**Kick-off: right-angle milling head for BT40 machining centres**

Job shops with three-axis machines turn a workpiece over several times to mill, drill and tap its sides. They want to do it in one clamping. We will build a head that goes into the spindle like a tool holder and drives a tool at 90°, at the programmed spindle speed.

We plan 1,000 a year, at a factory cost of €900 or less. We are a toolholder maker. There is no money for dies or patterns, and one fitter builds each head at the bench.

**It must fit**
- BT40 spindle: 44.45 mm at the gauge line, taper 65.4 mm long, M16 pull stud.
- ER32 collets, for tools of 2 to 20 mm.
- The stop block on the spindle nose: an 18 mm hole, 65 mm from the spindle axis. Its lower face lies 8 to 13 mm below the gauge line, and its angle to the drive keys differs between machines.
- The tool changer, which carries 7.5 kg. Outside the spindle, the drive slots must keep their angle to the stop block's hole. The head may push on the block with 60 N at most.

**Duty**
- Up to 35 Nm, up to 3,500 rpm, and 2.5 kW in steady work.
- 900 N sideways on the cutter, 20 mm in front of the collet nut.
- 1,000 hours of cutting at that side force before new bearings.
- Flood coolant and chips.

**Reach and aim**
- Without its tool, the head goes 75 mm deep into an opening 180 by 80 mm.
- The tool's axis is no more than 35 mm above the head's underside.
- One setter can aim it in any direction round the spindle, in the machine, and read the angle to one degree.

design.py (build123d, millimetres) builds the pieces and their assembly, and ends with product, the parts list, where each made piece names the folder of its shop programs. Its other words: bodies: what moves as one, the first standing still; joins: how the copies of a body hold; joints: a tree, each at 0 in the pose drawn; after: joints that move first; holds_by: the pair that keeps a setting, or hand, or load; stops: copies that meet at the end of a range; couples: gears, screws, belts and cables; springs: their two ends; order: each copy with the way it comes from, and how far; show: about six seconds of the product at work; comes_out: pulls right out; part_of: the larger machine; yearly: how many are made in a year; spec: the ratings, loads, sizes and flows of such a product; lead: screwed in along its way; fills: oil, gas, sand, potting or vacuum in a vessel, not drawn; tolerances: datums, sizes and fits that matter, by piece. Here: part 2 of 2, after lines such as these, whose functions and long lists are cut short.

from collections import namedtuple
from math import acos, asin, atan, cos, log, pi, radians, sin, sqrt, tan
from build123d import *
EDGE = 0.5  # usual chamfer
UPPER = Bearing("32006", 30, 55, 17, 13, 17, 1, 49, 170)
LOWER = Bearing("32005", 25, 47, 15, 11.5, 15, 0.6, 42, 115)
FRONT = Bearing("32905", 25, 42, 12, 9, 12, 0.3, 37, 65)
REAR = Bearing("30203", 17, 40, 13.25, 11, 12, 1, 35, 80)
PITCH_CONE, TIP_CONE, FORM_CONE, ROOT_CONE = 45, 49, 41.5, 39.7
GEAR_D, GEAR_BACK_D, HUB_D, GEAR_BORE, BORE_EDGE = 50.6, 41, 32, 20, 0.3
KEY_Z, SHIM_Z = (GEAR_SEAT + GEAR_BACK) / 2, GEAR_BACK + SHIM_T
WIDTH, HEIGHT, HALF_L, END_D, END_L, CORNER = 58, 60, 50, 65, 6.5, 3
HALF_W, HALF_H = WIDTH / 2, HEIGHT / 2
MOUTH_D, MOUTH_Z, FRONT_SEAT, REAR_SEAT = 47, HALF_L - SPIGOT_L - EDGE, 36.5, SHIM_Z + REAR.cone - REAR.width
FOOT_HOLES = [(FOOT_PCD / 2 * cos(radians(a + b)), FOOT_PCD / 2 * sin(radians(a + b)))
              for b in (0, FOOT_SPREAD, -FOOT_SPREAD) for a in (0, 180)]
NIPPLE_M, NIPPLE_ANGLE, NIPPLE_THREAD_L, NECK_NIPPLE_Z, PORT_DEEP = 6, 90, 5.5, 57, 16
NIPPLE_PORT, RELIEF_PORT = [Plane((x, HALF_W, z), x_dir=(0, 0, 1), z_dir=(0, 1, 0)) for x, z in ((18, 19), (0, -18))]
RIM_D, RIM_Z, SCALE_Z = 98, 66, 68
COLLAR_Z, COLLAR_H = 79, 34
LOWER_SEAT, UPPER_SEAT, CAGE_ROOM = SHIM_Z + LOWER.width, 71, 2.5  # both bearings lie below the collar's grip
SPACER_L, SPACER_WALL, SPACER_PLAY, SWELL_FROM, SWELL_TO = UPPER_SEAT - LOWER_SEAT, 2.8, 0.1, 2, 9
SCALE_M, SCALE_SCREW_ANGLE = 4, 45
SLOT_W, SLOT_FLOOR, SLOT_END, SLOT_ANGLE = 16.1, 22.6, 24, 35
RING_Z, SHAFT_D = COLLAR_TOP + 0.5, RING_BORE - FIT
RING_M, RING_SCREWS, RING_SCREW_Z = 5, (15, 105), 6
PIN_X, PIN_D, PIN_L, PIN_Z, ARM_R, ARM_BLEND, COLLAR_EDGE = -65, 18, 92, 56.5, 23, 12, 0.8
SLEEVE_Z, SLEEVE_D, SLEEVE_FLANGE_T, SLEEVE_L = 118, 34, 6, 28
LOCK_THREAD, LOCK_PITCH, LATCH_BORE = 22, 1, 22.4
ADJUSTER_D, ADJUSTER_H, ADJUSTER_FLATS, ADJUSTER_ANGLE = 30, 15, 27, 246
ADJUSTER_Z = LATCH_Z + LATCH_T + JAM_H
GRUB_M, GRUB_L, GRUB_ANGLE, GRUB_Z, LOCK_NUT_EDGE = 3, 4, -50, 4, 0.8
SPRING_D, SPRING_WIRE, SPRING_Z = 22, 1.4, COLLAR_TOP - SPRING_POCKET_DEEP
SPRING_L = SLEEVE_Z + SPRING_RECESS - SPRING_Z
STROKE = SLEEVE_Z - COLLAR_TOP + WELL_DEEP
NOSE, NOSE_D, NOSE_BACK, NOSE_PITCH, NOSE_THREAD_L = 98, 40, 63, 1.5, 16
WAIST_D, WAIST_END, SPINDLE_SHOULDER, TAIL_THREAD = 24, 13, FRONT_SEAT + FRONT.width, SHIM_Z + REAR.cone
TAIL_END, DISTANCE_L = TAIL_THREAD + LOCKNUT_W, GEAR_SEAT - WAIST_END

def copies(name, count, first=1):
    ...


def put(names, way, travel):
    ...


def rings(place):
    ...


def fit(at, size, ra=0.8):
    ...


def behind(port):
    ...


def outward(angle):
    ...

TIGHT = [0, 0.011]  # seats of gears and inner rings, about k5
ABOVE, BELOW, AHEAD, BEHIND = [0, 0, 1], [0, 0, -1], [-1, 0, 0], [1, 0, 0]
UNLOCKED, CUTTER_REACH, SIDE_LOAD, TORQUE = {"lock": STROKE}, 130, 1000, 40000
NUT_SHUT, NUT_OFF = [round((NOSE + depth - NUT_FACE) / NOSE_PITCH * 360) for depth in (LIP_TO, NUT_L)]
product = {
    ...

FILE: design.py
    "bodies": {
        "head": ["Housing-1"],
        "shank": ["Shank-1", "Inner spacer-1", "Driving gear-1", "Shim ring-1", "Parallel key-1", "Locknut with thread lock-1",
                  "Upper bearing inner ring-1", "Lower bearing inner ring-1"],
        "ring": ["Orientation ring-1", *copies("Ring set screw", 2)],
        "scale": ["Scale ring-1", "Scale set screw-1"],
        "spindle": ["Spindle-1", "Spindle sleeve-1", "Driven gear-1", "Rear shim ring-1", "Parallel key-2", "Locknut with thread lock-2",
                    "Front bearing inner ring-1", "Rear bearing inner ring-1"],
        "nut": ["Collet nut-1"],
        "arm": ["Collar-1", "Pin set screw-1", "Guide screw-1", "Return spring-1", *copies("Clamp washer", 2), *copies("Clamp screw", 2)],
        "pin": ["Positioning pin-1"],
        "lock": ["Lock sleeve-1", "Lock key-1", "Jam nut-1"],
        "adjuster": ["Adjusting nut-1", "Nut set screw-1"],
    },
    # Cap, cover, guide, pin and ring screws go in with thread lock; the grease fittings with thread sealant
    "joins": [["Input seal-1", "Bearing cap-1", "press"], ["Output seal-1", "Front cover-1", "press"]],  # sold oversize, drawn as fitted
    "joints": [
        {"name": "drive", "type": "hinge", "on": "head", "moves": "shank", "at": [0, 0, HALF_H], "axis": ABOVE, "after": UNLOCKED},
        {"name": "spindle", "type": "hinge", "on": "head", "moves": "spindle", "at": [0, 0, HALF_H], "axis": AHEAD, "after": UNLOCKED},
        # In the machine the arm stands and the body swivels, with the two clamp screws slack
        {"name": "swivel", "type": "hinge", "on": "head", "moves": "arm", "at": [0, 0, HALF_H + COLLAR_Z], "axis": ABOVE,
         "after": UNLOCKED, "holds_by": ["Collar-1", "Neck-1"]},
        # The lock runs on the pin, and the machine's stop block pushes it down by the adjusting nut
        {"name": "lock", "type": "slide", "on": "arm", "moves": "lock", "at": [PIN_X, 0, HALF_H + SLEEVE_Z], "axis": BELOW, "range": [0, STROKE]},
        {"name": "collet nut", "type": "screw", "on": "spindle", "moves": "nut", "at": [-NOSE, 0, HALF_H], "axis": AHEAD,
         "pitch": NOSE_PITCH, "range": [NUT_SHUT, NUT_OFF], "comes_out": True},
        {"name": "pin height", "type": "slide", "on": "arm", "moves": "pin", "at": [PIN_X, 0, HALF_H + COLLAR_Z], "axis": ABOVE,
         "range": [0, PIN_L + PIN_Z - COLLAR_Z], "comes_out": True, "holds_by": ["Pin set screw-1", "Positioning pin-1"]},
        {"name": "lock height", "type": "screw", "on": "lock", "moves": "adjuster", "at": [PIN_X, 0, HALF_H + ADJUSTER_Z], "axis": ABOVE,
         "pitch": LOCK_PITCH, "range": [0, (SLEEVE_Z + SLEEVE_L - ADJUSTER_Z) / LOCK_PITCH * 360], "comes_out": True,
         "holds_by": ["Nut set screw-1", "Lock sleeve-1"]},
        {"name": "orientation", "type": "hinge", "on": "shank", "moves": "ring", "at": [0, 0, HALF_H + RING_Z], "axis": ABOVE,
         "after": UNLOCKED, "holds_by": ["Ring set screw-1", "Shank-1"]},
        {"name": "scale zero", "type": "hinge", "on": "head", "moves": "scale", "at": [0, 0, HALF_H + SCALE_Z], "axis": ABOVE,
         "holds_by": ["Scale set screw-1", "Neck-1"]},
    ],
    "stops": [{"joint": "lock", "at": 0, "between": ["Lock key-1", "Guide screw-1"]},
              {"joint": "lock", "at": STROKE, "between": ["Lock sleeve-1", "Collar-1"]},
              {"joint": "collet nut", "at": NUT_SHUT, "between": ["Collet nut-1", "Spindle-1"]}],
    "couples": [{"follows": "spindle", "drive": "drive", "ratio": 1, "between": ["Driven gear-1", "Driving gear-1"]}],
    "springs": [{"copy": "Return spring-1", "from": ["arm", [PIN_X, 0, HALF_H + SPRING_Z]], "to": ["lock", [PIN_X, 0, HALF_H + SPRING_Z + SPRING_L]]}],
    "fills": [{"in": "Housing-1", "of": "grease", "litres": 0.025}],  # about a quarter of the free room
    "order": [
        {"put": ["Housing-1"]},
        {"put": ["Driven gear-1"], "path": [[-GEAR_D / 2 / tan(radians(TIP_CONE)), 0, 0], [0, 0, HEIGHT]]},
        {"group": "front cover", "steps": [{"put": ["Front cover-1"]}, put("Output seal-1", BEHIND, 15), put("O-ring-1", BEHIND, 10)]},
        {"group": "spindle", "steps": [
            {"put": ["Spindle-1"]}, put("@front cover", BEHIND, 120), put(rings("Front"), BEHIND, 120),
            put("Spindle sleeve-1", BEHIND, 50), put("Parallel key-2", ABOVE, 30)]},
        put("@spindle", AHEAD, 110), put(copies("Front cover screw", 4), AHEAD, 15),
        put("Rear shim ring-1", BEHIND, 30), put(rings("Rear"), BEHIND, 30), put("Locknut with thread lock-2", BEHIND, 15),
        {"group": "rear cover", "steps": [{"put": ["Rear cover-1"]}, put("O-ring-2", AHEAD, 10)]},
        put("@rear cover", BEHIND, 15), put(copies("Rear cover screw", 4), BEHIND, 15),
        {"group": "cap", "steps": [{"put": ["Bearing cap-1"]}, put("Input seal-1", BELOW, 15), put("Cap O-ring-1", BELOW, 10)]},
        {"group": "shank", "steps": [
            {"put": ["Shank-1"]}, put("Orientation ring-1", BELOW, 120),
            *[put(f"Ring set screw-{i + 1}", outward(a), 15) for i, a in enumerate(RING_SCREWS)]]},
        {"group": "neck", "steps": [
            {"put": ["Neck-1"]}, put("Scale ring-1", ABOVE, 50), put("Scale set screw-1", outward(SCALE_SCREW_ANGLE), 20), put("Collar-1", ABOVE, 40),
            put(rings("Upper"), ABOVE, 50), put("@cap", ABOVE, 20), put(copies("Cap screw", 6), ABOVE, 20),
            put(copies("Clamp washer", 2), [0, -1, 0], 45), put(copies("Clamp screw", 2), [0, -1, 0], 70),
            put("@shank", ABOVE, 110), put("Inner spacer-1", BELOW, 65), put(rings("Lower"), BELOW, 45), put("Shim ring-1", BELOW, 30),
            {"put": ["Parallel key-1"], "path": [[4 * v for v in outward(SLOT_ANGLE)], [0, 0, -30]]},
            put("Driving gear-1", BELOW, 30), put("Locknut with thread lock-1", BELOW, 15), put("Neck O-ring-1", BELOW, 25)]},
        {**put("@neck", ABOVE, 30), "lead": 240, "at": [0, 0, HALF_H]},  # twisted on its round spigot as it goes down, so that the spiral teeth wind into mesh
        *[step for i, screw in enumerate([*copies("Short foot screw", 2), *copies("Foot screw", 4)]) for step in (
            {"group": f"foot screw {i + 1}", "steps": [{"put": [screw]}, put(f"Spring washer-{i + 1}", BELOW, 25)]},
            {"put": [f"@foot screw {i + 1}"], "path": [[0, 0, 18.7], [2 * FOOT_HOLES[i][0], 2 * FOOT_HOLES[i][1], 0]]})],
        put("Return spring-1", ABOVE, 30),
        {"group": "lock", "steps": [
            {"put": ["Lock sleeve-1"]}, put("Lock key-1", ABOVE, 30), put("Jam nut-1", ABOVE, 30), put("Adjusting nut-1", ABOVE, 25),
            put("Nut set screw-1", outward(ADJUSTER_ANGLE + GRUB_ANGLE), 10)]},
        put("@lock", AHEAD, 70), put("Positioning pin-1", ABOVE, 100), put("Pin set screw-1", AHEAD, 25), put("Guide screw-1", ABOVE, 45),
        put([*copies("Grease nipple", 2), "Grease relief valve-1"], outward(NIPPLE_ANGLE), 15), put("Collet nut-1", AHEAD, 20),
    ],
    "show": [{"move": {"lock": STROKE}, "seconds": 0.7}, {"move": {"drive": 1080}, "seconds": 3, "steady": True},
             {"move": {"swivel": 90}, "seconds": 0.9}, {"move": {"swivel": 0}, "seconds": 0.9}, {"move": {"lock": 0}, "seconds": 0.5}],
    "tolerances": {
        "Shank": {"features": [fit([-d / 2, 0, z], TIGHT, 0.4) for d, z in (
            (GEAR_BORE, KEY_Z), (LOWER.bore, LOWER_SEAT - LOWER.width / 2), (UPPER.bore, UPPER_SEAT + UPPER.width / 2))]},
        "Spindle": {"features": [fit([-d / 2, 0, z], TIGHT, 0.4) for d, z in (
            (GEAR_BORE, -KEY_Z), (FRONT.bore, FRONT_SEAT + FRONT.width / 2), (REAR.bore, -REAR_SEAT - REAR.width / 2))]},
        "Neck": {"features": [fit([LOWER.outside / 2, 0, LOWER_SEAT - LOWER.cup / 2], "JS6"), fit([UPPER.outside / 2, 0, UPPER_SEAT + UPPER.cup / 2], "JS6")]},
        "Housing": {"features": [fit([-FRONT_SEAT - FRONT.cup / 2, FRONT.outside / 2, 0], "JS6"), fit([REAR_SEAT + REAR.cup / 2, REAR.outside / 2, 0], "JS6")]},
        **{gear: {"features": [fit([-GEAR_BORE / 2, 0, KEY_Z], "JS6")]} for gear in ("Driving gear", "Driven gear")},
        # Each is ground to the measured stack of its own head, for 0.01 to 0.02 of preload
        **{name: {"datums": [[r, 0, 0]], "features": [{"at": [top, 0, length], "place": 0.005}]} for name, r, top, length in (
            ("Inner spacer", (LOWER.bore + SPACER_WALL) / 2, (UPPER.bore + SPACER_WALL) / 2, SPACER_L),
            ("Spindle sleeve", WAIST_D / 2 - EDGE, WAIST_D / 2 - EDGE, DISTANCE_L))},
    },
    "spec": {
        "mates": [["Shank-1", "BT40 holder"], ["Shank-1", "BT40 stud seat"], ["Spindle-1", "ER32 chuck"], ["Collet nut-1", "ER32 nut"]],
        "size": [160, 98, 250], "grams": 6700, "rpm": 4000,
        "flows": [{"of": "grease", "bar": 0.3, "in": behind(NIPPLE_PORT), "out": behind(RELIEF_PORT), "bore": 2}],
        "work": [{"drive": "drive", "by": "motor", "out": "spindle", "travel": 360, "newtons": TORQUE}],
        "loads": [{"joint": "drive", "newton_metres": TORQUE / 1000},
                  {"on": "Spindle-1", "newtons": SIDE_LOAD, "way": [0, 1, 0], "at": [-CUTTER_REACH, 0, HALF_H]},
                  {"on": "Positioning pin-1", "newtons": round((SIDE_LOAD * CUTTER_REACH + TORQUE) / -PIN_X), "way": [0, -1, 0],
                   "at": [PIN_X, 0, HALF_H + PIN_Z + PIN_L]}],  # the stop block's reaction
    },
}
